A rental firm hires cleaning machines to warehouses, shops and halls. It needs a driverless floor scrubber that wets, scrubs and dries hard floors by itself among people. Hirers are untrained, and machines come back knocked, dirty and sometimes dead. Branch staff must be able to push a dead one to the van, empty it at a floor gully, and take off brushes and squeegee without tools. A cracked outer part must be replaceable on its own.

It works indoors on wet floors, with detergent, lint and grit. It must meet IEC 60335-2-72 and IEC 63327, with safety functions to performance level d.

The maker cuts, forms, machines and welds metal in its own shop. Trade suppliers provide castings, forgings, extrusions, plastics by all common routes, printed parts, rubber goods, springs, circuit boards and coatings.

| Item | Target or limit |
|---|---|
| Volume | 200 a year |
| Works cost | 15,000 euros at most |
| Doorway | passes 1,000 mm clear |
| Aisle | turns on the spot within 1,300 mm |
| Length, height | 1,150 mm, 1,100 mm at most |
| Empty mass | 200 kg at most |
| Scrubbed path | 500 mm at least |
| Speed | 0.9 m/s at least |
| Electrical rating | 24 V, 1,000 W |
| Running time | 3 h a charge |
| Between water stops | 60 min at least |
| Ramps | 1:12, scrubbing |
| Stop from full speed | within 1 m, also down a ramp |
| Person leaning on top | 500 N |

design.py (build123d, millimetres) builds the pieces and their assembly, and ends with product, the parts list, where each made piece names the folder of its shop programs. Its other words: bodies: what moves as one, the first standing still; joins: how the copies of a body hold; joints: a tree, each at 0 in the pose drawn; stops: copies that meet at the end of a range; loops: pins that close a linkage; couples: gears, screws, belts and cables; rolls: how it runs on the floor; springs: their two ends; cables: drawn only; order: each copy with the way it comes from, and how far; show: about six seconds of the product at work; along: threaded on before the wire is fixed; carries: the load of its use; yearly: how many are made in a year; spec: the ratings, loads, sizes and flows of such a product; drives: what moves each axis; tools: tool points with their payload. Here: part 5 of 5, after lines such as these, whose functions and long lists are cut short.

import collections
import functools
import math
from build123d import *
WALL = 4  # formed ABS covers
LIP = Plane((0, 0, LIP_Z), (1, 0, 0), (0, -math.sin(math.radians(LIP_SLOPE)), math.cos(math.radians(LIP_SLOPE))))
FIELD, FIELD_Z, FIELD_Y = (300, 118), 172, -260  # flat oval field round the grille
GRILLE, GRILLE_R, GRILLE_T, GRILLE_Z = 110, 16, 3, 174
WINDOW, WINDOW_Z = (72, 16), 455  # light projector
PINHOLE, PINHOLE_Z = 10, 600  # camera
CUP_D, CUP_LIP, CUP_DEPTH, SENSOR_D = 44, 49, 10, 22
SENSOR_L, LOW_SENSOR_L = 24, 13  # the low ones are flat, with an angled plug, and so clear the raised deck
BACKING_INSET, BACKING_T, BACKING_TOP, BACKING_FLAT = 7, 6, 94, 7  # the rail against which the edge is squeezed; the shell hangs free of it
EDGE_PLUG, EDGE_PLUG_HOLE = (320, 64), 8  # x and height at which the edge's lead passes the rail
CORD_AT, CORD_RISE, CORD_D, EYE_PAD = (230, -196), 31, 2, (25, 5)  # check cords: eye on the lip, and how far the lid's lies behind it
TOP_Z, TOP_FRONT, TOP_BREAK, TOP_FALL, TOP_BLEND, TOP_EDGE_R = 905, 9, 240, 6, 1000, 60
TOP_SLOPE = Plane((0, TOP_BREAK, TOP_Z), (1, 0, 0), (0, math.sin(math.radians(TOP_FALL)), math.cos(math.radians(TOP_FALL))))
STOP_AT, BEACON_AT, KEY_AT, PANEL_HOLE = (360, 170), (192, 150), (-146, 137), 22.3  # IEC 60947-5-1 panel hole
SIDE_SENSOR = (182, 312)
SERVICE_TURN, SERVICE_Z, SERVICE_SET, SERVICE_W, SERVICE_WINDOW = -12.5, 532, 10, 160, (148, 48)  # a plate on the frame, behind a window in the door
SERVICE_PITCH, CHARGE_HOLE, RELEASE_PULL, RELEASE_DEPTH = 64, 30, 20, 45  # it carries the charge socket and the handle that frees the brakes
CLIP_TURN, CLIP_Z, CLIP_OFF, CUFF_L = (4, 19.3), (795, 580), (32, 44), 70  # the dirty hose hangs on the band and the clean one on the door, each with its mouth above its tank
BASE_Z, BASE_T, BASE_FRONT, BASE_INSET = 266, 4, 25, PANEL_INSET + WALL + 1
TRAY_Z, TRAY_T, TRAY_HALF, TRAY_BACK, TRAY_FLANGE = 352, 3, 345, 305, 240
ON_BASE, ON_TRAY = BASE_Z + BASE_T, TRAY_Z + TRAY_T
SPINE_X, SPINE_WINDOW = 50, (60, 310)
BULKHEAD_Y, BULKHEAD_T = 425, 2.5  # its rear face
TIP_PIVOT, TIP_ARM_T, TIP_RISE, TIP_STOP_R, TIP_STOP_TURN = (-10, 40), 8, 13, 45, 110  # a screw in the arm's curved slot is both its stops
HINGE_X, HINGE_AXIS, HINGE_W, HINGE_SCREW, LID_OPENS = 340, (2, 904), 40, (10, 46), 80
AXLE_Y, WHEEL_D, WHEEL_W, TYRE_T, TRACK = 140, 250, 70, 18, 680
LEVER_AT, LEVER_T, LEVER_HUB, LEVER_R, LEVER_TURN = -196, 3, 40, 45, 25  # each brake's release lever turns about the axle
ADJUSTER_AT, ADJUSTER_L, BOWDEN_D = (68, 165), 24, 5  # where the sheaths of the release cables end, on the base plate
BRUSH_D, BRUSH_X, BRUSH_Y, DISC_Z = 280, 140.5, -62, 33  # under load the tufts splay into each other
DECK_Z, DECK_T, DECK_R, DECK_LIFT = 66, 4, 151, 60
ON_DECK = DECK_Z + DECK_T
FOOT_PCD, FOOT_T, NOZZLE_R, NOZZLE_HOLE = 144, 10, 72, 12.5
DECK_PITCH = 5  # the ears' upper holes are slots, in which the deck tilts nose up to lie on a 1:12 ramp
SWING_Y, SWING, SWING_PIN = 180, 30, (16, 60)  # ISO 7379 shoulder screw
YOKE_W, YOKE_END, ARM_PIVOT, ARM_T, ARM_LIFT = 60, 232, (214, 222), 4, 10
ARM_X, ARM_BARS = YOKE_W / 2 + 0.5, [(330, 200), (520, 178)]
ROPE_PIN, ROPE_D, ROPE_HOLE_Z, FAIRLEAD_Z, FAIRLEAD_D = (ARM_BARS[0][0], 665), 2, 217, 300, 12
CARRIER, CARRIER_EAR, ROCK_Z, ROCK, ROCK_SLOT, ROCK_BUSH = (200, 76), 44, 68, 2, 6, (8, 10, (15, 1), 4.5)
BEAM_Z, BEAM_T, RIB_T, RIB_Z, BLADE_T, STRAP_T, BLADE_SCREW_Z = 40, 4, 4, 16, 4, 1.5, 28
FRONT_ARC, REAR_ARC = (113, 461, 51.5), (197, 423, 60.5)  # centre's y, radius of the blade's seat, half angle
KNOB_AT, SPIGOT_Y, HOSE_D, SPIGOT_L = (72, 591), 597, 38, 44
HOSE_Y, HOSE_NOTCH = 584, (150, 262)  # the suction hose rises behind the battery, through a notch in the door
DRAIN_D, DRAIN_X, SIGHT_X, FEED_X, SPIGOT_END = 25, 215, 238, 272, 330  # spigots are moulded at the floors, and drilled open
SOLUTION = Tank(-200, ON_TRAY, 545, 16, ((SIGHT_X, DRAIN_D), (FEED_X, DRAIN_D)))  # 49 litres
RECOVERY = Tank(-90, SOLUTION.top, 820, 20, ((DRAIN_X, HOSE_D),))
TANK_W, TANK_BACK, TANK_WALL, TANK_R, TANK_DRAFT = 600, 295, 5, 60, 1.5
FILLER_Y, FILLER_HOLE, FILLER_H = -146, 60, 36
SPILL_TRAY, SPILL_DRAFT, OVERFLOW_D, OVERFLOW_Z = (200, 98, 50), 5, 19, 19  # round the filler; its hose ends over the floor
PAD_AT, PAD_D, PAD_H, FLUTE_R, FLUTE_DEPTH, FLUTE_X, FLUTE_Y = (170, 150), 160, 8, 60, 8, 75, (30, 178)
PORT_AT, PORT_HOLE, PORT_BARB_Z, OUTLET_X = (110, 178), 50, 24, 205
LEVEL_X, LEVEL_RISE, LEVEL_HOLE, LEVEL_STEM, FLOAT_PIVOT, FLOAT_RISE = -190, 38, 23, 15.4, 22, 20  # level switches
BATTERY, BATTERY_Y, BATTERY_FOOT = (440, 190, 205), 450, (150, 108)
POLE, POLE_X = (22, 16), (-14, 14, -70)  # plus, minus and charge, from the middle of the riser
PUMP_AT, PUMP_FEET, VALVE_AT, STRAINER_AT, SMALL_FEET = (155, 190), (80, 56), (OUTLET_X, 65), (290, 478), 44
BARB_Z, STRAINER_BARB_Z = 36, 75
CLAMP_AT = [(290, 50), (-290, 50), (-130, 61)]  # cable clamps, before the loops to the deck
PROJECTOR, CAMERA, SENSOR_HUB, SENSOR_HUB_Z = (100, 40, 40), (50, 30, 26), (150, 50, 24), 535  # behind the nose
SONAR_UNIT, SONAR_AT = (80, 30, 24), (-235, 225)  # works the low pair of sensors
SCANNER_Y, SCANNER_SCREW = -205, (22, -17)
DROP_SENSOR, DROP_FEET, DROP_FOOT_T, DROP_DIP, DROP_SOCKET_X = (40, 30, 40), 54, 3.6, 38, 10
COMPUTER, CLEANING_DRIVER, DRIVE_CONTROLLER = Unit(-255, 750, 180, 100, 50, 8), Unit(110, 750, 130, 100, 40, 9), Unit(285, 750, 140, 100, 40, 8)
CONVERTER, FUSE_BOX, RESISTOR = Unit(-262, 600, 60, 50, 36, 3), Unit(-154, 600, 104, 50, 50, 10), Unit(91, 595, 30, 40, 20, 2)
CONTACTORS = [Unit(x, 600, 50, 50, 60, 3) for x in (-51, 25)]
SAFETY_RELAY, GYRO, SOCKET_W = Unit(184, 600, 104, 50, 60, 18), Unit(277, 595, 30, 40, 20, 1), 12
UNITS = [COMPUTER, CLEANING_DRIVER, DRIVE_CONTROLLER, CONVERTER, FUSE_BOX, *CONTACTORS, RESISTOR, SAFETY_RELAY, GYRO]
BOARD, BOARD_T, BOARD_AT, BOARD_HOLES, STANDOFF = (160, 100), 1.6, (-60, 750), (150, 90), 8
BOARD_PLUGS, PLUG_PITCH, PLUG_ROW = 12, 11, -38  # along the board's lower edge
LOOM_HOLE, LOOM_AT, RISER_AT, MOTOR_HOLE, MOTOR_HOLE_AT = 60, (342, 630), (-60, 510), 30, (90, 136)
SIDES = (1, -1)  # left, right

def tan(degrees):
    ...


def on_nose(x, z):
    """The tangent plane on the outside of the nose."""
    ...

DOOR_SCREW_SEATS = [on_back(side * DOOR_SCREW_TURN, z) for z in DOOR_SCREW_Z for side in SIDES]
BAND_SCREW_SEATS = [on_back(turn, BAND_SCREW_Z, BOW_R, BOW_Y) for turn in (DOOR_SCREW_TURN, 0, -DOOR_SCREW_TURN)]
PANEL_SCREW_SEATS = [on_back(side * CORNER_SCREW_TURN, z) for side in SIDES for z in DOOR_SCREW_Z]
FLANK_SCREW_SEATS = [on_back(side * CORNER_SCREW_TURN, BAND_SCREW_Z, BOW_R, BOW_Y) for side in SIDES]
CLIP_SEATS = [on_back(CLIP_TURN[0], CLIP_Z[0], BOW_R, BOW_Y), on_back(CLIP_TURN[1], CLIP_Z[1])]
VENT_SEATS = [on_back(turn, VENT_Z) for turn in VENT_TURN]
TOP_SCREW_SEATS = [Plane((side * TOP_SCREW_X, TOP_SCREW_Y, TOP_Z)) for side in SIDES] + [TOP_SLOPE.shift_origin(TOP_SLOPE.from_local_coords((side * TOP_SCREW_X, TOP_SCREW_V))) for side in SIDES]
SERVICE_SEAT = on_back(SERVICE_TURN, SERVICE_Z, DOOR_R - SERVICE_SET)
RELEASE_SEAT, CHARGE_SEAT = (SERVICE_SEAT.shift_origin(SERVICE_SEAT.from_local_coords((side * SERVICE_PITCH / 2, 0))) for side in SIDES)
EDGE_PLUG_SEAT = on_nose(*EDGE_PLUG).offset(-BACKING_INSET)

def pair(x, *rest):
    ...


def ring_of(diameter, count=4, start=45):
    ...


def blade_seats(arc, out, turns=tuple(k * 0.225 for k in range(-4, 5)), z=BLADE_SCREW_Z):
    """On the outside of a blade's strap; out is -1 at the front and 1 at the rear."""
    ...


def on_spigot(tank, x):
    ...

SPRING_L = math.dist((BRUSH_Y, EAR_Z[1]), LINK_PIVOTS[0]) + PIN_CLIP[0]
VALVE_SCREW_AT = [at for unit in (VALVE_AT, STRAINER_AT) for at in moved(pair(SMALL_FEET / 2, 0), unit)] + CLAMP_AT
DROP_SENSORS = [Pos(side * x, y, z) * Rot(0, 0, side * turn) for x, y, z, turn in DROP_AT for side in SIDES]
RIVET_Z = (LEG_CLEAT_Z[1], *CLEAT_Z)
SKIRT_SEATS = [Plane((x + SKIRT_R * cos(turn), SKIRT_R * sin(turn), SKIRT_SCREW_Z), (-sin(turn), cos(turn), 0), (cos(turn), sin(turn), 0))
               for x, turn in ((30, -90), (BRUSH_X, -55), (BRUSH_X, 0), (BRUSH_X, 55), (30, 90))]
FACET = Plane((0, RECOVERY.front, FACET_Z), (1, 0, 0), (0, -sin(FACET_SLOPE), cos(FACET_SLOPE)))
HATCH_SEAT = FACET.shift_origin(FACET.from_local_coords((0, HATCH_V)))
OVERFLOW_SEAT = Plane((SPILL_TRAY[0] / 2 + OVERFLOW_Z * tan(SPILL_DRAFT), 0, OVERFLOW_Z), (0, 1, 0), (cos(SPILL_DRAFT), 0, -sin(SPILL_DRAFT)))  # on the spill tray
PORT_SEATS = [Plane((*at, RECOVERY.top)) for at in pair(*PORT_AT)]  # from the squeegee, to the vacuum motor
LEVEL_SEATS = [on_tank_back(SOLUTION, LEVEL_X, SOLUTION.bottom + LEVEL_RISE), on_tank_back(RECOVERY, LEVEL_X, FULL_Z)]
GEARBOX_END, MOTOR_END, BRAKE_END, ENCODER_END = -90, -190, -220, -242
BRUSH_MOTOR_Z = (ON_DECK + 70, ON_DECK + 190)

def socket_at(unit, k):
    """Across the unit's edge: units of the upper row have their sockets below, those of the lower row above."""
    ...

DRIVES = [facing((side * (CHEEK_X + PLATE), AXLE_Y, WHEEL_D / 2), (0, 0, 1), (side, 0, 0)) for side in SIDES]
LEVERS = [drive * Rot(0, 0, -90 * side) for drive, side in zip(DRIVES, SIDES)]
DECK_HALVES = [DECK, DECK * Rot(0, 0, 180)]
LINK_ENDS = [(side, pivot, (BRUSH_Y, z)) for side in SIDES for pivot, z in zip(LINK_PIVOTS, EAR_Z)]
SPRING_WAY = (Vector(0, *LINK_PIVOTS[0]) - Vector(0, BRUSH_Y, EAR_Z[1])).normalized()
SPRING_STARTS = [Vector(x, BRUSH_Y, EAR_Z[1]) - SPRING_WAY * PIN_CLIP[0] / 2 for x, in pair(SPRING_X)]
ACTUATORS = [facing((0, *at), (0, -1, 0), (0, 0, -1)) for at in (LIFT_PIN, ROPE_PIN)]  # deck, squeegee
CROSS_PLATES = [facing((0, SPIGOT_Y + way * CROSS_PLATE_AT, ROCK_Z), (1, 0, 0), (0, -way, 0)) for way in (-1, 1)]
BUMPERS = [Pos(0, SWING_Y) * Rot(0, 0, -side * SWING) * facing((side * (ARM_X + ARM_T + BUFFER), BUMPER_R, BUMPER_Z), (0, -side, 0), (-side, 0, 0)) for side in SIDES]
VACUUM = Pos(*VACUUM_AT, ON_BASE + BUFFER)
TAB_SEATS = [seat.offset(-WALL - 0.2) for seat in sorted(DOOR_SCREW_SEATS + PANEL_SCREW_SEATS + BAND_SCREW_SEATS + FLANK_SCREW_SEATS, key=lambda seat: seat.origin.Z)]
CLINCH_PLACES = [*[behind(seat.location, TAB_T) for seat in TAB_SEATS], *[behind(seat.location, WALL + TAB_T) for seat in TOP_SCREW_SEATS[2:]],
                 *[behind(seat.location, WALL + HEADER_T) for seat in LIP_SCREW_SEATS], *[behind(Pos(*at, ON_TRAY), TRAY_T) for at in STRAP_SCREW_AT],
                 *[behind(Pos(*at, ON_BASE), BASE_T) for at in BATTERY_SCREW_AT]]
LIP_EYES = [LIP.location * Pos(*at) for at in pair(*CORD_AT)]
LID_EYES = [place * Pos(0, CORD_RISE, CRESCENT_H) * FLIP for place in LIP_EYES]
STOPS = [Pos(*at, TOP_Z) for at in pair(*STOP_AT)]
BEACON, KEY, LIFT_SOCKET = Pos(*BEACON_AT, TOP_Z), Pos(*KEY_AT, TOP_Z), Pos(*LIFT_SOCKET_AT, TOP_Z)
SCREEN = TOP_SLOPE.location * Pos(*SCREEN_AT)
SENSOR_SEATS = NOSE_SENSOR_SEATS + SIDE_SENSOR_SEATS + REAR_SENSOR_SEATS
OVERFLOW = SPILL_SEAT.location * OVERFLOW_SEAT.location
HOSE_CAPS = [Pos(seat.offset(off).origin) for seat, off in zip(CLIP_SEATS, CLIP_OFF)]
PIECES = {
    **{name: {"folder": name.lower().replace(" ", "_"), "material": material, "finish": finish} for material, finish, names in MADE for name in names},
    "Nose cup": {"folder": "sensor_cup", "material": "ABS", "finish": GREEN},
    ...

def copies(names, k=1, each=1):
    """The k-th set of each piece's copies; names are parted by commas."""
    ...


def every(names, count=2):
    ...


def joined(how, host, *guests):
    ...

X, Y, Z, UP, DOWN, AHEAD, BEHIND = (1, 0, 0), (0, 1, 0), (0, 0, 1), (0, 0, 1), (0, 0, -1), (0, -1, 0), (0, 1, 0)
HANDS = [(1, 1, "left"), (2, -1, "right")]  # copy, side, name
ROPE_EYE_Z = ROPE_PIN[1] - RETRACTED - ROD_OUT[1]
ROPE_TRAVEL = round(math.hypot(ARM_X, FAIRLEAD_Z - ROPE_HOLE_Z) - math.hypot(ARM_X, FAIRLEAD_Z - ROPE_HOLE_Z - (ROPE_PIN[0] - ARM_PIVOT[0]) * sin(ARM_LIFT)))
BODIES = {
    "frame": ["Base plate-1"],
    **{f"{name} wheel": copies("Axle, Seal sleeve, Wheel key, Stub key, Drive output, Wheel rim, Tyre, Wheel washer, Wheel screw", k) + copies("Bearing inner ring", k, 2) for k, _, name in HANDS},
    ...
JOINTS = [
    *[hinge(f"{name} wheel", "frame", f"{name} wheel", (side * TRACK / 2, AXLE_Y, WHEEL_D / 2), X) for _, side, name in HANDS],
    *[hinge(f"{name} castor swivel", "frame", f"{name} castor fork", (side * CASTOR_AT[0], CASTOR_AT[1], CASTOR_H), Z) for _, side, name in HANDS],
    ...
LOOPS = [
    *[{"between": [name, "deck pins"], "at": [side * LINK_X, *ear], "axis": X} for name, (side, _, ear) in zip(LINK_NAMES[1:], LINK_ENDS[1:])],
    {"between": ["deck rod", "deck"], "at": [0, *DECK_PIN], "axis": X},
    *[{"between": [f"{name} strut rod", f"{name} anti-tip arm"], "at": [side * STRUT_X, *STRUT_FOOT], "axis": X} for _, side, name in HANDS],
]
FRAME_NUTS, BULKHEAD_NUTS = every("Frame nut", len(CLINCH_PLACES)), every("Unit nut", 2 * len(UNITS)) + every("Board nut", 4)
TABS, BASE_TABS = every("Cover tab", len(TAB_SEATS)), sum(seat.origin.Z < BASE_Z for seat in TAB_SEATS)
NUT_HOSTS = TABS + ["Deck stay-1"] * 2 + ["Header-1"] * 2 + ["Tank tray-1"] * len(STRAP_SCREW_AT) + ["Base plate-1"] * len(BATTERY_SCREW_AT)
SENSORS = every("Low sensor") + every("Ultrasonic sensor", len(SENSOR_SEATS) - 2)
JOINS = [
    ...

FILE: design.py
    *joined("weld", "Cross web-1", copies("Left cheek, Right cheek"), every("Spine")),
    *joined("weld", "Tank tray-1", every("Spine, Front post, Lift lug, Outrigger"), ["Fairlead lug-1"]),
    *joined("weld", "Bulkhead-1", every("Rear post, Hanger"), copies("Deck stay, Service plate"), TABS[BASE_TABS:]),
    *joined("weld", "Header-1", every("Front post, Deck boss")), *joined("weld", "Deck bearer-1", every("Button prop")),
    *[join for k in (1, 2) for join in joined("weld", f"Side rail-{k}", copies("Front post, Rear post, Button prop", k))],
    *[[*copies("Rail lug, Outrigger", k), "weld"] for k in (1, 2)],
    # clinch nuts and rivet nuts
    *[[nut, host, "press"] for nut, host in zip(FRAME_NUTS, NUT_HOSTS)],
    *joined("press", "Bulkhead-1", BULKHEAD_NUTS),
    *[join for k, post in enumerate(every("Front post"), 1) for join in joined("crimp", post, copies("Rivet nut", k, len(RIVET_Z)))],
    # TIG welds in stainless steel
    *joined("weld", "Deck plate-1", every("Deck rim, Deck ear, Deck lug"), ["Brush fence-1"]),
    *[join for arm in every("Arm") for join in joined("weld", arm, every("Arm bar, Cross plate"))],
    *joined("weld", "Beam plate-1", copies("Front rib, Rear rib, Spigot"), every("Weld nut")),
    # spin welds and hot-air welds on the tanks
    ["Spill tray-1", "Solution tank-1", "weld"], *joined("weld", "Spill tray-1", copies("Filler neck, Hose tail")),
    *joined("weld", "Recovery tank-1", copies("Hatch ring, Inlet elbow, Air elbow")),
    ["Level seal-1", "Solution tank-1", "press"], ["Level seal-2", "Recovery tank-1", "press"],
    ["Demister-1", "Float shut-off-1", "press"], ["Terminal cover-1", "Battery-1", "press"],
    ["Solution tank-1", "Tank tray-1", "rests"], ["Recovery tank-1", "Solution tank-1", "rests"],
    *[join for k in (1, 2) for join in joined("press", f"Axle-{k}", copies("Bearing inner ring", k, 2)) + joined("press", f"Bearing housing-{k}", copies("Shaft seal", k))],
    *[join for k in range(1, 5) for join in joined("press", f"Link-{k}", copies("Link bush", k, 2))],
    *[[*copies("Tip bush, Tip arm", k), "press"] for k in (1, 2)], *joined("press", "Carrier-1", every("Rock bush")), ["Fairlead-1", "Fairlead lug-1", "press"],
    *[[f"{name} cap-1", f"{name} clip-1", "clamp"] for name in ("Drain", "Sight")],
    *[[*copies("Brush disc, Brush hub", k), "snap"] for k in (1, 2)],
    *[[*copies(names, k), "glue"] for names in ("Wheel screw, Axle", "Hub screw, Brush shaft") for k in (1, 2)],  # thread locker, which the gearbox screws get too
    *joined("press", "Bulkhead-1", every("Loom grommet"), ["Riser grommet-1"]), *joined("press", "Base plate-1", every("Motor grommet")),  # held by their lips
    # methacrylate adhesive on the covers; primer and cyanoacrylate for rubber; silicone for grille, sensor cups, sensors and screen, so that they can be changed
    *joined("glue", "Crescent-1", every("Crescent boss", 4)),
    *joined("glue", "Nose shell-1", copies("Grille, Projector, Camera, Sensor hub, Sonar unit, Speaker"), every("Nose block, Cord eye"), every("Nose cup", 8)),
    *joined("glue", "Edge rail-1", copies("Safety edge, Nose rim")),
    *joined("glue", "Left flank-1", ["Left seam-1"], copies("Cleat, Leg cleat", 1, 2)), *joined("glue", "Left panel-1", copies("Side rim, Panel cup")),
    *joined("glue", "Right flank-1", ["Right seam-1"], copies("Cleat, Leg cleat", 2, 2)), *joined("glue", "Right panel-1", copies("Side rim, Panel cup", 2)),
    *joined("glue", "Rear door-1", copies("Panel cup", 2, 2), every("Vent louvre"), ["Door seal-1"]),
    *joined("glue", "Lid-1", every("Hinge flap"), copies("Cord eye", 2, 2)), ["Screen-1", "Top deck-1", "glue"],
    *[[sensor, cup, "glue"] for sensor, cup in zip(SENSORS, every("Nose cup", 8) + every("Panel cup", 4))],
    *[[*copies("Block insert, Nose block", k), "press"] for k in (1, 2)],  # melted in
    *[[*copies("Boss insert, Crescent boss", k), "press"] for k in range(1, 5)],
]


# ==== Order of assembly
def put(what, way=None, travel=40, **words):
    what = what.split(", ") if isinstance(what, str) else what
    return {"put": what, **({"from": list(way), "travel": travel} if way else {}), **words}


def one_by_one(names, seats, travel=30, turn=1):
    return [put([name], seat.z_dir * turn, travel) for name, seat in zip(names, seats)]


def built_aside(name, steps, way=None, travel=40, **words):
    return [{"group": name, "steps": steps}, put([f"@{name}"], way, travel, **words)]


UNDER_TABS = [[0, 70, 0], [0, 0, -40], [0, 200, 0]]


def frame_steps():
    def with_nuts(host):
        return [put([host]), *[put([nut], Plane(place).z_dir, 15) for nut, place, on in zip(FRAME_NUTS, CLINCH_PLACES, NUT_HOSTS) if on == host]]

    def tabs(names, ways):
        return [step for name, way in zip(names, ways) for step in built_aside(f"{name} with its nut", with_nuts(name), way, 30)]

    steps = [*with_nuts("Base plate-1"), put("Cross web-1", DOWN), put("Left cheek-1, Right cheek-1", DOWN), put(every("Bumper lug"), DOWN), put(every("Battery hook"), UP),
             put(every("Spine"), AHEAD, 100)]
    steps += built_aside("tray", [*with_nuts("Tank tray-1"), put(every("Lift lug, Outrigger"), DOWN), put(every("Rail lug"), BEHIND), put("Fairlead lug-1", BEHIND)], UP, 340)
    steps += [put(every("Front post, Rear post"), UP, 100), put("Side rail-1", X), put("Side rail-2", (-1, 0, 0)), put(every("Button prop"), UP), put("Deck bearer-1", BEHIND)]
    bulkhead = [put("Bulkhead-1"), put(BULKHEAD_NUTS, AHEAD, 15), put(every("Hanger"), AHEAD), put("Service plate-1", DOWN), *built_aside("stay", with_nuts("Deck stay-1"), UP),
                *tabs(TABS[BASE_TABS:], [seat.z_dir for seat in TAB_SEATS[BASE_TABS:]])]
    steps += built_aside("bulkhead", bulkhead, BEHIND, 120) + built_aside("header", [*with_nuts("Header-1"), put(every("Deck boss"), UP)], UP)
    return steps + tabs(TABS, [DOWN] * BASE_TABS) + [put(every("Rivet nut", 2 * len(RIVET_Z)), AHEAD)]


def tip_steps(k, side):
    out, back = (side, 0, 0), (-side, 0, 0)
    arm = [put(copies("Tip arm", k)), put(copies("Tip bush", k), out, 15), put(copies("Roller", k), out), put(copies("Roller screw", k), out), put(copies("Roller nut", k), back, 15)]
    return [*built_aside(f"tip arm {k}", arm, back, 40), put(copies("Tip screw", k, 2), back), put(copies("Tip nut", k, 2), out, 15),
            put(copies("Strut tube, Strut rod", k), out), put(copies("Upper strut screw, Lower strut screw", k), out)]


def drive_steps(k, side):
    out, back, (first, second) = (side, 0, 0), (-side, 0, 0), (copies("Bearing inner ring, Bearing outer ring", n) for n in (2 * k - 1, 2 * k))
    unit = [put(copies("Bearing housing", k)), *built_aside(f"axle {k}", [put(copies("Axle", k)), put(first, back, 70), put(second, out, 70)], out, 120),
            put(copies("Circlip", k), out, 50), put(copies("Shaft seal", k), out, 50), put(copies("Seal sleeve", k), out, 60), put(copies("Stub key, Wheel key", k), UP, 20),
            put(copies("Drive gearbox, Drive output, Drive motor, Drive brake, Brake lever, Drive encoder", k), back, 60), put(copies("Gearbox screw", k, 4), out)]
    ways = [(0, 500, 0), (0, -500, 0), (0, 0, -200), (0, 0, -200)]  # the upper nut, then the front one, the lower and the rear
    nuts = [put([nut], path=[[-15 * side, 0, 0], list(ways[side * n % 4])]) for n, nut in enumerate(copies("Housing nut", k, 4))]
    return [*built_aside(f"drive {k}", unit, out, 260), put(copies("Housing screw", k, 4), out), *nuts,
            put(copies("Wheel rim, Tyre", k), out, 70), put(copies("Wheel washer", k), out), put(copies("Wheel screw", k), out),
            put(copies("Castor plate, Castor fork, Castor wheel", k), DOWN), put(copies("Castor bolt", k, 4), DOWN, 22), put(copies("Castor nut", k, 4), UP, 15)]

def deck_steps():
    deck = [put("Deck plate-1"), put(every("Deck rim, Deck lug"), DOWN), put("Brush fence-1", DOWN), put(every("Deck ear"), UP)]
    for k, side, _ in HANDS:
        seats = [Plane(DECK_HALVES[k - 1] * seat.location) for seat in SKIRT_SEATS]
        deck += [put(copies("Skirt", k), DOWN, 70), put(copies("Skirt band", k), UP), *one_by_one(copies("Skirt screw", k, 5), seats, 15)]
    deck += [put("Actuator housing-1, Actuator rod-1", UP), put("Fork pin-1", X, 80), put(every("Fork clip"), AHEAD, 20)]
    deck += [put(every("Link pin"), X, 140)]
    for k, (side, *_) in enumerate(LINK_ENDS, 1):
        deck += built_aside(f"link {k}", [put(copies("Link", k)), put(copies("Link bush", k, 2), (-side, 0, 0), 10)], (side, 0, 0), 15)
    deck += [put(every("Link clip", 4), UP, 15), put(every("Nozzle"), UP), put(every("Nozzle nut"), DOWN, 70)]
    for k in (1, 2):
        deck += [put(copies("Brush gearbox, Brush motor, Brush shaft", k), UP, 60), put(copies("Foot bolt", k, 4), DOWN, 70), put(copies("Foot nut", k, 4), UP, 15),
                 put(copies("Hub key", k), X, 10), put(copies("Brush hub", k), DOWN, 70), put(copies("Hub washer", k), DOWN), put(copies("Hub screw", k), DOWN),
                 put(copies("Brush disc, Bristles", k), DOWN, 70)]
    return [*built_aside("deck", deck, DOWN, 330), put(copies("Link pin", 2, 2), X, 340),
            put(copies("Link clip", 2, 4), UP, 15), put("Actuator pin-1", path=[[90, 0, 0], [0, -200, 0]]), put("Actuator clip-1", AHEAD, 150), put(every("Pressure spring"), UP, 20),
            put(["Laser scanner-1", *every("Drop sensor", 4)], DOWN), put(every("Scanner screw"), UP), put(every("Drop screw", 8), DOWN),
            put(copies("Drop sensor", 3, 2), DOWN, 250), put(copies("Drop screw", 3, 4), DOWN, 250)]


def squeegee_steps():
    inward = [Plane(place) for place in CROSS_PLATES]
    arm = [put("Arm-1"), put(every("Arm bar, Cross plate"), (-1, 0, 0), 80), put("Arm-2", (-1, 0, 0)),
           *built_aside("carrier", [put("Carrier-1"), *one_by_one(every("Rock bush"), inward, 10, -1)], DOWN, 80), put(every("Rock shim"), UP, 30),
           *one_by_one(every("Rock screw"), inward, 20), *one_by_one(every("Rock nut"), inward, 12, -1)]
    for k, side, _ in HANDS:
        arm += [*[put(what, (side, 0, 0)) for what in (copies("Roller shim", k), copies("Roller", k + 2), copies("Roller screw", k + 2))],
                put(copies("Roller nut", k + 2), path=[[-14 * side, 0, 0], [0, 60, 0]])]
    beam = [put("Beam plate-1"), put(every("Weld nut"), DOWN), put("Front rib-1, Rear rib-1", DOWN), put("Spigot-1", UP)]
    for k, name, arc, out in ((1, "Front", FRONT_ARC, -1), (2, "Rear", REAR_ARC, 1)):
        beam += [put(copies(f"{name} blade"), DOWN), put(copies(f"{name} strap"), DOWN), *one_by_one(copies("Blade screw", k, 9), blade_seats(arc, out), 15)]
    beam += [put(every("End roller"), DOWN), put(every("End screw"), DOWN), put(every("End nut"), UP)]
    seats = [Plane(place) for place in BUMPERS]
    return [*one_by_one(every("Swing bumper"), seats), *one_by_one(every("Bumper nut"), seats, 20, -1), put("Yoke-1", DOWN), put("Swing screw-1", DOWN, 80), put("Swing nut-1", path=[[0, 0, 120], [0, -500, 0]]),
            *built_aside("arm", arm, DOWN, 40), put("Arm pin-1", X, 80), put(every("Arm clip"), UP, 15), *built_aside("beam", beam, DOWN, 60), put(every("Star knob"), UP, 20),
            put("Fairlead-1", DOWN, 15), put("Actuator housing-2, Actuator rod-2", AHEAD, 150), put("Actuator pin-2", X), put("Actuator clip-2", AHEAD, 40)]


def water_steps():
    back = LEVEL_SEATS[0].z_dir
    lower = [put("Solution tank-1"), put("Spill tray-1", UP), put("Hose tail-1", OVERFLOW_SEAT.z_dir), put("Filler neck-1", UP), put("Filler cap-1", UP), put("Level switch-1, Level seal-1, Level float-1", back, 90)]
    upper = [put("Recovery tank-1"), put("Inlet elbow-1, Air elbow-1", UP), {"group": "float cage", "steps": [put("Float shut-off-1"), put("Demister-1", DOWN, 100)]},
             *[put(name, path=[[0, 0, -22], [-side * 40, HATCH_SEAT.origin.Y - PORT_AT[1], 0], [0, 0, 150]]) for name, side in zip(("Debris basket-1", "@float cage"), SIDES)],
             put("Hatch ring-1, Hatch cover-1", FACET.z_dir), put("Level switch-2, Level seal-2, Level float-2", back, 90)]
    return [*built_aside("tanks", lower + built_aside("recovery tank", upper, UP, 80), path=[[0, 0, PAD_H + 1], [0, -650, 0]]), put(every("Tank strap"), UP, 500), put(every("Strap screw", 4), UP)]


def base_steps():
    vacuum = [put("Vacuum motor-1, Muffler-1"), put(every("Vacuum mount", 3), DOWN)]
    return [put(every("Motor grommet"), UP, 12), put(every("Cable adjuster"), UP, 15), put("Pump-1", X, 350), put("Solenoid valve-1", AHEAD, 120), put("Strainer-1", UP),
            put(every("Cable clamp", 3), AHEAD, 120), put(every("Pump screw", 4) + every("Valve screw", len(VALVE_SCREW_AT)), DOWN),
            *built_aside("vacuum motor", vacuum, UP, 30), put(every("Vacuum nut", 3), DOWN)]


def electric_steps():
    return [put(every("Loom grommet"), BEHIND, 12), put("Riser grommet-1", UP, 12),
            *[put(what, path=UNDER_TABS) for what in (copies("Computer, Cleaning driver, Drive controller"), every("Standoff", 4), "IO board-1", every("Board screw", 4))],
            put(copies("Converter, Fuse box, Precharge resistor, Safety relay, Inertial sensor") + every("Contactor"), BEHIND, 250), put(every("Unit screw", 2 * len(UNITS)), BEHIND, 250),
            put("Charge socket-1", SERVICE_SEAT.z_dir), put("Release body-1, Release handle-1", SERVICE_SEAT.z_dir, 60),
            put("Socket nut-1, Release nut-1", path=[list(SERVICE_SEAT.z_dir * -50), [0, 0, -80], [0, 200, 0]]),
            put("Battery-1", BEHIND, 300), put(every("Battery screw"), UP, 20), put("Terminal cover-1", UP, 20)]


def sensor_steps(cups, first):
    seats = SENSOR_SEATS[first: first + len(cups)]
    return one_by_one(cups, seats) + one_by_one(SENSORS[first:], seats, 40)


def clip_steps(k, name):
    out = CLIP_SEATS[k - 1].z_dir
    return [put(f"{name} clip-1", out, 30), put(f"Clip screw-{k}", -out, 20), put(f"{name} cap-1", UP, 60)]


def cover_steps():
    rail = [put("Edge rail-1"), put("Nose rim-1", DOWN), put("Safety edge-1", EDGE_PLUG_SEAT.z_dir, 30)]
    steps = [*built_aside("edge rail", rail, AHEAD, 250), put(every("Rail screw", 4), AHEAD)]
    for k, side, name in HANDS:
        out, back = (side, 0, 0), (-side, 0, 0)
        flank = [put(copies(f"{name.title()} flank")), put(copies("Cleat, Leg cleat", k, 2), back), put(copies(f"{name.title()} seam"), AHEAD)]
        panel = [put(copies(f"{name.title()} panel")), put(copies("Side rim", k), back), *sensor_steps(copies("Panel cup", k), 7 + k)]
        steps += [*built_aside(f"{name} flank", flank, out, 100), put(copies("Post screw", k, 4), AHEAD, 300), *one_by_one(copies("Flank screw", k), FLANK_SCREW_SEATS[k - 1:]),
                  *built_aside(f"{name} panel", panel, path=[[0, 12, -12], [0, 120, 0], [side * 100, 0, 0]]), *one_by_one(copies("Panel screw", k, 2), PANEL_SCREW_SEATS[2 * k - 2:])]
    crescent = [put("Crescent-1"), put(every("Crescent boss", 4), -LIP.z_dir), put(every("Boss insert", 4), -LIP.z_dir)]
    nose = [put("Nose shell-1"), put(every("Cord eye"), LIP.z_dir), *built_aside("crescent", crescent, LIP.z_dir), put(every("Crescent screw", 4), -LIP.z_dir), put("Grille-1", AHEAD), put(copies("Projector, Camera, Sensor hub, Sonar unit, Speaker"), BEHIND)]
    nose += sensor_steps(every("Nose cup", 8), 0)
    for k in (1, 2):
        nose += built_aside(f"nose block {k}", [put(copies("Nose block", k)), put(copies("Block insert", k), DOWN)], BEHIND)
    door = [put("Rear door-1"), *sensor_steps(copies("Panel cup", 2, 2), 10), put("Door seal-1", BEHIND),
            *[put(copies("Vent louvre, Vent mat", k), seat.z_dir, 30) for k, seat in enumerate(VENT_SEATS, 1)], *clip_steps(2, "Sight")]
    top = [put("Top deck-1"), put(copies("Stop button body, Stop button head"), UP, 60), put(copies("Stop button body, Stop button head", 2), UP, 60),
           put("Beacon base-1, Beacon dome-1", UP), put("Key switch-1", UP, 60), put("Lift socket-1, Bridge plug-1", UP, 60), put(every("Panel nut", 5), DOWN, 50), put("Screen-1", TOP_SLOPE.z_dir)]
    return [*steps, *built_aside("nose", nose, AHEAD, 350), put(every("Block screw"), DOWN), put(every("Lip screw"), LIP.z_dir),
            put(copies("Hinge leaf, Hinge flap"), UP), put(copies("Hinge leaf, Hinge flap", 2), UP), put(every("Hinge screw", 4), UP), put(every("Hinge nut", 4), path=[[0, 0, -12], [0, 50, 0], [0, 0, 100]]),
            *built_aside("lid", [put("Lid-1"), put(copies("Cord eye", 2, 2), -LIP.z_dir)], LIP.z_dir),
            *built_aside("door", door, BEHIND, 120), *one_by_one(every("Door screw", 4), DOOR_SCREW_SEATS),
            *built_aside("band", [put("Rear band-1"), *clip_steps(1, "Drain")], BEHIND, 120), *one_by_one(every("Band screw", 3), BAND_SCREW_SEATS),
            *built_aside("top deck", top, UP, 120), *one_by_one(every("Top screw", 4), TOP_SCREW_SEATS)]


ORDER = [*frame_steps(), *base_steps(), *tip_steps(1, 1), *tip_steps(2, -1), *deck_steps(), *squeegee_steps(), *drive_steps(1, 1), *drive_steps(2, -1),
         *water_steps(), *electric_steps(), *cover_steps()]


# ==== Cables and hoses
# Each hose is pushed over its barb and clipped, each lead ends in a plug, and the looms are tied to the side rails; only the runs between are drawn
def cable(d, finish, *runs, bend=None):
    """Along straight runs with round corners. A corner is x, y, z, and the name of its body if that isn't the frame."""
    corners = [corner for run in runs for corner in run]
    points, bodies = [Vector(*corner[:3]) for corner in corners], [corner[3] if len(corner) > 3 else "frame" for corner in corners]
    legs = [b - a for a, b in zip(points, points[1:])]
    ways = [leg.normalized() for leg in legs]
    wanted = [0, *((bend or 3.3 * d) * tan(a.get_angle(b) / 2) + 1 for a, b in zip(ways, ways[1:])), 0]
    room = [min(1, (leg.length - 1) / (a + b + 0.01)) for leg, a, b in zip(legs, wanted, wanted[1:])]
    through = [(bodies[0], points[0], ways[0])]
    for k in range(1, len(points) - 1):
        reach = wanted[k] * min(room[k - 1], room[k])
        through += [(bodies[k], points[k] - ways[k - 1] * reach, ways[k - 1]), (bodies[k], points[k] + ways[k] * reach, ways[k])]
    through.append((bodies[-1], points[-1], ways[-1]))
    return {"d": d, "finish": finish, "through": [[body, [round(v, 2) for v in at], [round(v, 3) for v in way]] for body, at, way in through]}


def stub(place, at, way, length):
    """The last straight of a cable, which ends at a point of a placed piece."""
    return [tuple((place * Pos(Vector(at) + Vector(way) * reach)).position) for reach in (length, 0)]


def plug(unit, k):
    """From a unit's socket into the free band between the two rows."""
    x, y, z = socket_at(unit, k)
    return [(unit.x - x, BULKHEAD_Y + z, unit.z + y), (unit.x - x, BULKHEAD_Y + z, BAND_Z)]


def board_plug(k):
    x, y, z = BOARD_AT[0] - (k - (BOARD_PLUGS - 1) / 2) * PLUG_PITCH, BULKHEAD_Y + STANDOFF + BOARD_T, BOARD_AT[1] + PLUG_ROW
    return [(x, y, z), (x, y + 36, z), (x, y + 36, BAND_Z)]


def jumper(d, finish, start, end, lane):
    return cable(d, finish, start, [((start[-1][0] + end[-1][0]) / 2, BULKHEAD_Y + 25 + 6 * lane, BAND_Z)], end[::-1])


def loom(side, k, to=None):
    """The k-th cable through a side's grommet, and forward beside the tanks to y = to."""
    dx, dz = (ring_of(38, 10, 0) + ring_of(16, 4) + [(0, 0)])[k]
    x, z = side * (LOOM_AT[0] + dx), LOOM_AT[1] + dz
    return [(x, BULKHEAD_Y + 62 + 2 * k, z), (x, BULKHEAD_Y - 30, z)] + ([(side * (LANE_X + dx / 3), to, z)] if to is not None else [])


def drop(side, k, y, z):
    """On down past the tray's edge."""
    run = loom(side, k, y)
    return run + [(*run[-1][:2], z)]


def riser(dx, dy=0):
    x, y = RISER_AT[0] + dx, RISER_AT[1] + dy
    return [(x, y, ON_BASE + BATTERY[2] + POLE[1]), (x, y, BAND_Z)]


def sensor_stub(k):
    return stub(SENSOR_SEATS[k].location, (0, 0, -CUP_DEPTH - SENSOR_L), DOWN, 15)


def nose_stub(z, size, x=0, up=0, length=18):
    return stub(on_nose(0, z).location, (x, up, -WALL - size[2]), DOWN, length)


def hub_stub(x, up):
    return nose_stub(SENSOR_HUB_Z, SENSOR_HUB, x, up, 26)


def drive_cables(side, motor, brake, encoder):
    """From those sockets under the tray, and down through the base plate's grommet."""
    stages = [(DRIVE_CONTROLLER, motor, 8, MOTOR_END, 80, 0, 5), (SAFETY_RELAY, brake, 4, BRAKE_END, 72, -5, -4), (DRIVE_CONTROLLER, encoder, 5, ENCODER_END, 56, -2, -7)]
    for k, (unit, socket, d, start, diameter, dx, dy) in enumerate(stages):
        x, y = side * (MOTOR_HOLE_AT[0] + dx), MOTOR_HOLE_AT[1] + dy
        yield cable(d, BLACK, plug(unit, socket), drop(side, k, y, TRAY_Z - 20), [(x, y, TRAY_Z - 20), (x, y, BASE_Z - 20)],
                    stub(DRIVES[side < 0], (diameter / 2 + 6, 0, start + 12), X, 24))


def release_cables(k, side, name):
    """Sheath and wire: from the handle, over the battery and through the tray's flange, to a brake's lever."""
    (x, y), high = ADJUSTER_AT, TRAY_Z - 12
    handle = lambda depth: tuple((RELEASE_SEAT.location * Pos(-side * BOWDEN_D / 2, 0, -depth)).position)
    knee = handle(RELEASE_DEPTH + 198)
    way = [knee, (*knee[:2], 312), (-90 + 3 * side, 270, 316), (side * x, y + 80, high), (side * x, y, high)]
    lever = (*(LEVERS[k - 1] * Pos(LEVER_R, 0, LEVER_AT + LEVER_T / 2)).position, f"{name} brake lever")
    yield cable(BOWDEN_D, BLACK, [handle(RELEASE_DEPTH), *way, (side * x, y, ON_BASE + ADJUSTER_L)], bend=40)
    yield cable(1.5, "stainless steel", [(*handle(RELEASE_DEPTH - 12), "release handle"), *way, (side * x, y, BASE_Z - 12), lever], bend=40)


def rope_runs():
    """The two ropes that lift the squeegee, and their swaged eyes: one through the rod, and one through each arm."""
    y, lie = ROPE_PIN[0], ROPE_EYE_Z - 4
    upper = (0, y, lie - 36, "squeegee rod")
    runs = [[upper, *[(x, y, lie, "squeegee rod") for x, in pair(22)], upper]]
    for middle, in pair(ARM_X + ARM_T / 2):
        lower = (0.7 * middle, y, ROPE_HOLE_Z + 26, "squeegee")
        runs += [[upper, (0, y, FAIRLEAD_Z - 2), lower], [lower, *[(middle + x, y, ROPE_HOLE_Z, "squeegee") for x, in pair(10)], lower]]
    return runs


def check_cord(k, side):
    """Lies in a loop under the shut lid, and comes taut just before the hinges' stops."""
    corner = lambda place, x, body: (*(place * Pos(-side * x, 0, EYE_PAD[1])).position, body)
    return cable(CORD_D, "stainless steel", [corner(LIP_EYES[k - 1], x, "frame") for x in (0, 115)], [corner(LID_EYES[k - 1], x, "lid") for x in (115, 0)])


def to_scanner(side, k):
    return [*loom(side, k, -10), *[(side * 326, -122, z) for z in (610, TRAY_Z - 7)], (side * 262, -102, TRAY_Z - 7), (side * 150, -132, TRAY_Z - 7),
            *stub(Pos(0, SCANNER_Y, TRAY_Z), (side * 39, 0, -20), (side, 0, 0), 60)]


def drop_stub(k, socket, length=18):
    return stub(DROP_SENSORS[k], (socket * DROP_SOCKET_X, DROP_SENSOR[1] / 2 + 6, -20), Y, length)


def behind_battery(side, lane):
    """Down the riser, and to one side of the suction hose."""
    x, y = RISER_AT[0] + 4 * side + 10 * lane, RISER_AT[1] + 18
    return [(x, y, BAND_Z), (x, y, 538 + 6 * lane), *[(70, y + 6 * lane, 553)] * (side > 0), (side * (52 + 40 * lane), 566, 505)]


def drop_cables(k, side, slot):
    """To the outer sensor in front and on to the inner one; and through the hose's notch to the one behind."""
    yield cable(4, YELLOW, plug(SAFETY_RELAY, 3 + k), loom(side, slot, -10), [(side * 312, -116, z) for z in (600, TRAY_Z - 20)], drop_stub(k + 1, side, 40))
    yield cable(4, YELLOW, drop_stub(k + 1, -side)[::-1], drop_stub(k - 1, -side, 30))
    yield cable(4, YELLOW, plug(SAFETY_RELAY, 15 + k), behind_battery(side, 0), [(side * 52, 566, BASE_Z - 20)], drop_stub(k + 3, side, 40))


def door_cable(k, side, socket):
    """Hangs in a loop, so that the door comes 200 back before its sensor is unplugged."""
    x, y, z = sensor_stub(9 + k)[1]
    return cable(4, BLACK, board_plug(socket), behind_battery(side, 1), [(side * 92, 566, 295), (x, y - 7, 295), (x, y - 7, z - 8), (x, y, z)])


def sonar_stub(x):
    return stub(on_nose(*SONAR_AT).location, (x, 0, -WALL - SONAR_UNIT[2]), DOWN, 18)


def low_sensor_stub(k):
    return stub(SENSOR_SEATS[k].location, (0, 4, 3 - CUP_DEPTH - LOW_SENSOR_L), Y, 40)


def drain_hose(d, finish, spigot, corners, cap):
    return cable(d, finish, [tuple(spigot.origin)], corners, [(cap.position.X, cap.position.Y, z) for z in (corners[-1][2], cap.position.Z - CUFF_L / 2)])


def nose_cables(side, first):
    yield cable(4, BLACK, sensor_stub(first + 2)[::-1], hub_stub(side * 50, -14))
    yield cable(4, BLACK, sensor_stub(first + 4)[::-1], hub_stub(side * 34, 18))
    yield cable(4, BLACK, sensor_stub(first + 6)[::-1], [(side * 290, -140, 600), (side * 140, -213, 575)], hub_stub(side * 50, 18))


BAND_Z, LANE_X = 662, 358
BLACK, RED, GREY, YELLOW, HOSE = "black rubber", "red rubber", "grey rubber", "yellow rubber", "#505458 plastic"
BARB = ON_BASE + BARB_Z
# Rails
#   25.6 V battery (29.2 V when full), 125 A fuse, two contactors in series, 16 mm2 leads. The first closes, the resistor across the second charges the drivers, and
#     then that one closes. A 70 A fuse feeds the drive controller (two motors, 13 A each and 33 A at peak, and their encoders); an 80 A fuse the cleaning driver,
#     whose outputs have fuses of 30 A (two brush motors, 13 A each and 26 A at peak), 25 A (vacuum motor, 17 A) and 5 A (two actuators, 3 A each).
#   25.6 V logic, 10 A fuse, through the relay that the key switches: the converter, and the IO board, which switches pump (1 A), solenoid valve (0.25 A) and beacon,
#     reads both level switches, and makes 5 V for the four side and rear ultrasonic sensors. No stop takes this rail away.
#   24 V regulated, 6 A, from the converter, with the battery's return; 4.2 A are drawn. It feeds the safety relay, and through that the scanner, the sonar unit with
#     the two low sensors, six drop sensors, the contactors' coils and both brakes (0.6 A each), so every safe output and input has the same level. It also feeds the
#     computer, and through that screen, camera, inertial sensor and the nose's sensor hub, which serves six ultrasonic sensors, projector and speaker.
# Stop circuit. On the brakes the robot stops from 1.05 m/s within 0.45 m, or 0.8 m down a slope of 5 degrees.
#   In service the controller slows at 0.8 m/s2 at most, at which the castors stay down.
#   Protective stop: something stands in the scanner's field, or lies under its plane in the field of the low sensors; both reach 0.9 m at full speed. The safety relay
#     gives the drive controller safe torque off and cuts the brakes' coils, and the computer stops brushes and water. The contactors stay closed. When the fields
#     have been clear for 2 s, beacon and speaker warn, and the robot goes on by itself.
#   Creep: beside a wall and at the foot of a ramp the fields are drawn in, and the relay holds the drive controller to a safe 0.1 m/s. Only then is the contact edge
#     the first guard; from that speed the robot stops within the 8 that the edge stands proud. It reverses no faster.
#     In turns on the spot the wheels are held to 0.058 m/s, so that the farthest point keeps to 0.1.
#   Emergency stop: either button, the edge, a drop sensor that loses the floor, the charge socket's pilot, the switch of the brake release, or a missing watchdog pulse
#     from the computer. The relay acts as before, and drops both contactors too. The IO board shuts the water unless the computer keeps asking for it, and flashes
#     the beacon for help. A restart is given at the screen, and is refused unless both mirror contacts have closed.
# CAN runs from the computer through the IO board and the cleaning driver to the drive controller. The charge socket goes to the pack's fused port.
# On the IO board each kind of lead has a plug of its own: supply JST VH 2-pin, loads XH 2-pin, ultrasonic sensors XH 3-pin, CAN XH 4-pin, level switches PH 2-pin.
CABLES = [
    cable(8, RED, riser(POLE_X[0]), plug(FUSE_BOX, 0)[::-1]),
    jumper(8, RED, plug(FUSE_BOX, 1), plug(CONTACTORS[0], 2), -1),
    jumper(8, RED, plug(CONTACTORS[0], 1), plug(CONTACTORS[1], 2), 1),
    jumper(8, RED, plug(CONTACTORS[1], 0), plug(FUSE_BOX, 5), 4),
    jumper(8, RED, plug(FUSE_BOX, 6), plug(DRIVE_CONTROLLER, 4), 6),
    jumper(8, RED, plug(FUSE_BOX, 7), plug(CLEANING_DRIVER, 4), 8),
    *[jumper(3, RED, plug(RESISTOR, k), plug(CONTACTORS[1], 2 * k), -k) for k in (0, 1)],
    cable(8, BLACK, riser(POLE_X[1], 5), plug(DRIVE_CONTROLLER, 5)[::-1]),
    cable(8, BLACK, riser(POLE_X[1], -5), plug(CLEANING_DRIVER, 5)[::-1]),
    cable(4, BLACK, riser(POLE_X[1] - 7), plug(FUSE_BOX, 2)[::-1]),
    jumper(5, BLACK, plug(FUSE_BOX, 4), plug(CONVERTER, 0), 0),
    cable(8, BLACK, riser(POLE_X[2])[:1], [(RISER_AT[0] + POLE_X[2], RISER_AT[1], SERVICE_Z)], stub(CHARGE_SEAT.location, (0, 0, -36), DOWN, 18)),
    jumper(5, BLACK, plug(CONVERTER, 2), plug(SAFETY_RELAY, 15), 5),
    jumper(5, BLACK, plug(FUSE_BOX, 3), board_plug(11), 7),
    cable(5, BLACK, plug(CONVERTER, 1), plug(COMPUTER, 7)[::-1]),
    jumper(4, GREY, plug(COMPUTER, 0), board_plug(10), 1),
    jumper(4, GREY, board_plug(0), plug(CLEANING_DRIVER, 6), 3),
    jumper(4, GREY, plug(CLEANING_DRIVER, 3), plug(DRIVE_CONTROLLER, 1), 1),
    jumper(4, GREY, plug(COMPUTER, 1), plug(GYRO, 0), 10),
    # stop circuit: coils and mirror contacts, safe torque off, watchdog, charge pilot, release switch, scanner, edge, low sensors, drop sensors
    *[jumper(4, YELLOW, plug(SAFETY_RELAY, 6 + k), plug(unit, k), 2) for k, unit in enumerate(CONTACTORS)],
    jumper(4, YELLOW, plug(SAFETY_RELAY, 8), plug(DRIVE_CONTROLLER, 0), 2),
    jumper(4, YELLOW, plug(SAFETY_RELAY, 13), plug(COMPUTER, 5), 9),
    cable(3, YELLOW, plug(SAFETY_RELAY, 12), [(RISER_AT[0] - 12, RISER_AT[1] + 14, z) for z in (BAND_Z, SERVICE_Z + 8)], stub(CHARGE_SEAT.location, (0, 8, -36), DOWN, 14)),
    cable(3, YELLOW, plug(SAFETY_RELAY, 11), [(RISER_AT[0] - 8, RISER_AT[1] - 16, z) for z in (BAND_Z, SERVICE_Z + 7)], stub(RELEASE_SEAT.location, (0, 7, -RELEASE_DEPTH), DOWN, 44)),
    cable(5, YELLOW, plug(SAFETY_RELAY, 10), to_scanner(1, 14)),
    cable(4, YELLOW, plug(SAFETY_RELAY, 9), loom(1, 7, -10), [(332, -116, z) for z in (610, EDGE_PLUG[1])], stub(EDGE_PLUG_SEAT.location, (0, 0, -2 * BACKING_T), DOWN, 22)),
    cable(5, YELLOW, plug(SAFETY_RELAY, 14), loom(-1, 14, -10), [(-319, -128, z) for z in (610, SONAR_AT[1])], sonar_stub(-25)),
    cable(4, BLACK, low_sensor_stub(0)[::-1], [(130, -222, 235), (-130, -222, 235)], sonar_stub(25)),
    cable(4, BLACK, low_sensor_stub(1)[::-1], [(*sonar_stub(0)[0][:2], 195)], sonar_stub(0)),
    *drop_cables(1, 1, 6), *drop_cables(2, -1, 9),
    # running and cleaning gear
    *drive_cables(1, 3, 2, 2), *drive_cables(-1, 6, 3, 7),
    *[run for hand in HANDS for run in release_cables(*hand)],
    *[cable(8, BLACK, plug(CLEANING_DRIVER, n), drop(side, 3, 160, BARB), [(side * CLAMP_AT[0][0], y, BARB) for y in (90, 0)],
            [(side * (BRUSH_X + reach), BRUSH_Y, BRUSH_MOTOR_Z[1] - 36, "deck") for reach in (110, 55)]) for side, n in ((1, 0), (-1, 8))],
    cable(5, BLACK, plug(CLEANING_DRIVER, 1), loom(1, 4, 118), [(330, 118, TOP_Z - 55)], stub(LIFT_SOCKET, (0, 5, -30), DOWN, 25)),
    cable(5, BLACK, stub(LIFT_SOCKET, (0, -5, -30), DOWN, 25)[::-1], [(330, 106, TOP_Z - 55), (330, 106, 595), (353, 118, 560), (353, 118, TRAY_Z - 14)],
          [(76, 118, TRAY_Z - 14), (76, -40, 280)],
          [(*corner, "deck actuator") for corner in stub(ACTUATORS[0], (-38, -17, 58), AHEAD, 50)]),
    cable(5, BLACK, plug(CLEANING_DRIVER, 2), loom(1, 5), [(170, BULKHEAD_Y - 10, 636), (70, BULKHEAD_Y - 10, 636)], stub(ACTUATORS[1], (-38, -22, 29), AHEAD, 40)),
    cable(8, BLACK, plug(CLEANING_DRIVER, 7), loom(-1, 8), [(-388, 365, 540)], stub(VACUUM, (-52, 0, 50), (-1, 0, 0), 32)),
    cable(5, BLACK, board_plug(1), drop(1, 9, PUMP_AT[1] + 15, BARB), [(OUTLET_X + 26, PUMP_AT[1] + 15, BARB)]),
    cable(4, BLACK, board_plug(2), drop(1, 8, 148, BARB + 25), stub(Pos(*VALVE_AT, ON_BASE), (16, 0, BARB_Z + 25), X, 40)),
    cable(4, BLACK, board_plug(8), loom(-1, 5), [(LEVEL_X - 60, BULKHEAD_Y - 14, 600), (LEVEL_X, 335, 560)], stub(LEVEL_SEATS[0].location, (0, 0, 16), UP, 22)),
    cable(4, BLACK, board_plug(9), loom(-1, 4), [(LEVEL_X - 30, BULKHEAD_Y - 14, 680)], stub(LEVEL_SEATS[1].location, (0, 0, 16), UP, 30)),
    # top deck
    *[cable(5, BLACK, plug(SAFETY_RELAY, k - 1), loom(side, 10, STOP_AT[1]), stub(STOPS[k - 1], (0, 0, -46), DOWN, 30)) for k, side, _ in HANDS],
    cable(4, BLACK, board_plug(3), loom(1, 11, 135), [(330, 135, TOP_Z - 38)], stub(BEACON, (0, 0, -20), DOWN, 18)),
    cable(4, BLACK, plug(FUSE_BOX, 8), loom(-1, 11, 125), [(-330, 125, TOP_Z - 70)], stub(KEY, (0, 0, -40), DOWN, 30)),
    cable(6, GREY, plug(COMPUTER, 2), loom(1, 12), stub(SCREEN, (70, 0, -20), DOWN, 60)),
    # sensors
    *[cable(4, BLACK, board_plug(n), loom(side, 13, SIDE_SENSOR[0]), sensor_stub(7 + k)) for (k, side, _), n in zip(HANDS, (4, 7))],
    door_cable(1, 1, 5), door_cable(2, -1, 6),
    cable(6, GREY, plug(COMPUTER, 6), to_scanner(-1, 6)),
    cable(4, GREY, plug(COMPUTER, 4), loom(-1, 12, -10), [(-280, -130, 625)], nose_stub(PINHOLE_Z, CAMERA)),
    cable(6, BLACK, plug(COMPUTER, 3), loom(-1, 7, -10), [(-270, -125, 600), (-140, -210, 585)], hub_stub(-16, 18)),
    *nose_cables(1, 0), *nose_cables(-1, 1),
    cable(4, BLACK, nose_stub(WINDOW_Z, PROJECTOR)[::-1], hub_stub(0, -14)),
    cable(4, BLACK, [(0, FIELD_Y + WALL + reach, GRILLE_Z) for reach in (22, 42)], [(324, -124, 210), (324, -124, SOLUTION.top + 58), (140, -219, SOLUTION.top + 28)], hub_stub(16, 18)),
    # hoses: suction (a stretch hose, which follows the swing), air, overflow, feed, and one to each brush
    cable(HOSE_D, HOSE, stub(PORT_SEATS[0].location, (0, HOSE_D + 15, PORT_BARB_Z), Y, 150)[::-1], [(PORT_AT[0], 338, 533), (0, HOSE_Y, 533), (0, HOSE_Y, BASE_Z - 20)],
          [(0, SPIGOT_Y, BEAM_Z + BEAM_T + SPIGOT_L + rise, "beam") for rise in (30, 0)], bend=116),
    cable(HOSE_D, HOSE, stub(PORT_SEATS[1].location, (0, HOSE_D + 15, PORT_BARB_Z), Y, 150)[::-1], stub(VACUUM, (0, 0, 200), UP, 60)),
    cable(OVERFLOW_D, HOSE, stub(OVERFLOW, (0, 0, 25), UP, 20)[::-1], [(338, FILLER_Y + 4, SOLUTION.top + 20), (310, FILLER_Y + 6, TRAY_Z - 20), (310, FILLER_Y + 6, 110)]),
    cable(DRAIN_D, "clear", stub(on_spigot(SOLUTION, FEED_X).location, (0, 0, 0), UP, 27)[::-1], stub(Pos(*STRAINER_AT, ON_BASE), (0, -40, STRAINER_BARB_Z), AHEAD, 27)),
    cable(13, "clear", stub(Pos(*STRAINER_AT, ON_BASE), (0, -40, BARB_Z), AHEAD, 25)[::-1], [(OUTLET_X + 28, 345, BARB), (OUTLET_X, 300, BARB), (OUTLET_X, PUMP_AT[1] + 50, BARB)]),
    cable(13, "clear", [(OUTLET_X, PUMP_AT[1] - 50, BARB), (OUTLET_X, VALVE_AT[1] + 30, BARB)]),
    *[cable(9, "clear", run, [(side * BRUSH_X, BRUSH_Y + NOZZLE_R, ON_DECK + 26 + rise, "deck") for rise in (40, 0)]) for side, run in (
        (1, [(OUTLET_X, VALVE_AT[1] - 30, BARB), (OUTLET_X, 0, BARB), (OUTLET_X + 10, 0, 230)]),
        (-1, [(OUTLET_X - 34, VALVE_AT[1], BARB), (-OUTLET_X, SPINE_WINDOW[0], BARB), (-OUTLET_X, -5, BARB), (-OUTLET_X - 10, 0, 230)]))],
    # drain hoses: each is unclipped, and reaches a gully or a low sink; the clear one also shows the level of the clean water
    drain_hose(HOSE_D, HOSE, on_spigot(RECOVERY, DRAIN_X), [(DRAIN_X, 385, 565), (290, 535, 420), (286, 600, 262)], HOSE_CAPS[0]),
    drain_hose(DRAIN_D, "clear", on_spigot(SOLUTION, SIGHT_X), [(SIGHT_X, 450, SOLUTION.bottom + SOLUTION.edge)], HOSE_CAPS[1]),
    # wire ropes
    *[cable(ROPE_D, "stainless steel", run) for run in rope_runs()],
    *[check_cord(k, side) for k, side, _ in HANDS],
]

product = {
    "name": "Driverless floor scrubber",
    "yearly": 200,
    "pieces": PIECES,
    "bodies": BODIES,
    "joins": JOINS,
    "joints": JOINTS,
    "loops": LOOPS,

    "stops": [*[{"joint": "squeegee swing", "at": -side * SWING, "between": copies("Arm, Swing bumper", k)} for k, side, _ in HANDS],
              *[{"joint": "squeegee rock", "at": -side * ROCK, "between": ["Carrier-1", f"Arm-{k}"]} for k, side, _ in HANDS],
              *[{"joint": "deck pitch", "at": at, "between": ["Deck ear-1", "Link pin-2"]} for at in (0, DECK_PITCH)],
              *[{"joint": f"{name} anti-tip arm", "at": at, "between": [f"Tip arm-{k}", f"Tip screw-{2 * k}"]} for k, _, name in HANDS for at in (0, TIP_RISE)],
              {"joint": "lid", "at": 0, "between": ["Lid-1", "Crescent-1"]}, {"joint": "lid", "at": LID_OPENS, "between": ["Hinge flap-1", "Hinge leaf-1"]}],  # the check cords take a hand's force first
    "couples": [{"follows": "squeegee arm", "drive": "squeegee lift", "ratio": ARM_LIFT / ROPE_TRAVEL, "cable": True},
                *[{"follows": f"{name} brake lever", "drive": "brake release", "ratio": LEVER_TURN / RELEASE_PULL, "cable": True} for _, _, name in HANDS]],
    "springs": [{"copy": f"Pressure spring-{k}", "from": ["deck pins", list(start)], "to": ["frame", list(start + SPRING_WAY * SPRING_L)]} for k, start in enumerate(SPRING_STARTS, 1)],
    "drives": [
        *[{"joint": f"{name} wheel", "by": copies("Drive gearbox, Drive output", k), "rated": 24, "peak": 60, "speed": 480, "brake": True} for k, _, name in HANDS],
        *[{"joint": f"{name} brush", "by": copies("Brush gearbox, Brush shaft", k), "rated": 12, "peak": 24, "speed": 1080} for k, _, name in HANDS],
        *[{"joint": joint, "by": copies("Actuator housing, Actuator rod", k), "rated": 750, "peak": 750, "speed": 10, "brake": True} for k, joint in enumerate(("deck lift", "squeegee lift"), 1)],
    ],
    "tools": [{"on": "Solution tank-1", "at": [0, (SOLUTION.front + TANK_BACK) / 2, (SOLUTION.bottom + SOLUTION.top) / 2], "payload_kg": 50}],
    "rolls": {"along": AHEAD, "wheels": [[f"{name} {kind}", f"{copy}-{k}"] for kind, copy in (("wheel", "Tyre"), ("castor wheel", "Castor wheel")) for k, _, name in HANDS]},
    "carries": [{"on": ["Tank tray-1"], "newtons": 500}],
    "cables": CABLES,
    "order": ORDER,
    "show": [
        {"move": {"lid": 70, "deck lift": DECK_LIFT, "deck pitch": DECK_PITCH, "squeegee lift": ROPE_TRAVEL}, "seconds": 1.2},
        {"move": {"lid": 0, "deck lift": 0, "deck pitch": 0, "squeegee lift": 0}, "seconds": 1.2},
        {"light": True, "seconds": 0.3},
        {"move": {"roll": 500, "left brush": 1440, "right brush": 1440, "squeegee swing": 20}, "seconds": 1.7, "steady": True},
        {"move": {"roll": 1000, "left brush": 2880, "right brush": 2880, "squeegee swing": 0}, "seconds": 1.7, "steady": True},
    ],
    "spec": {"size": [1002, 866, 969], "grams": 180000, "volts": 24, "watts": 1000, "run_hours": 3,
             "flows": [{"of": "water", "bar": 0.02, "in": [0, AXLE_Y, (tank.bottom + tank.top) / 2], "out": list(on_spigot(tank, x).offset(-3).origin), "bore": d - 2 * TANK_WALL - 1}
                       for tank in (SOLUTION, RECOVERY) for x, d in tank.spigots]},
}
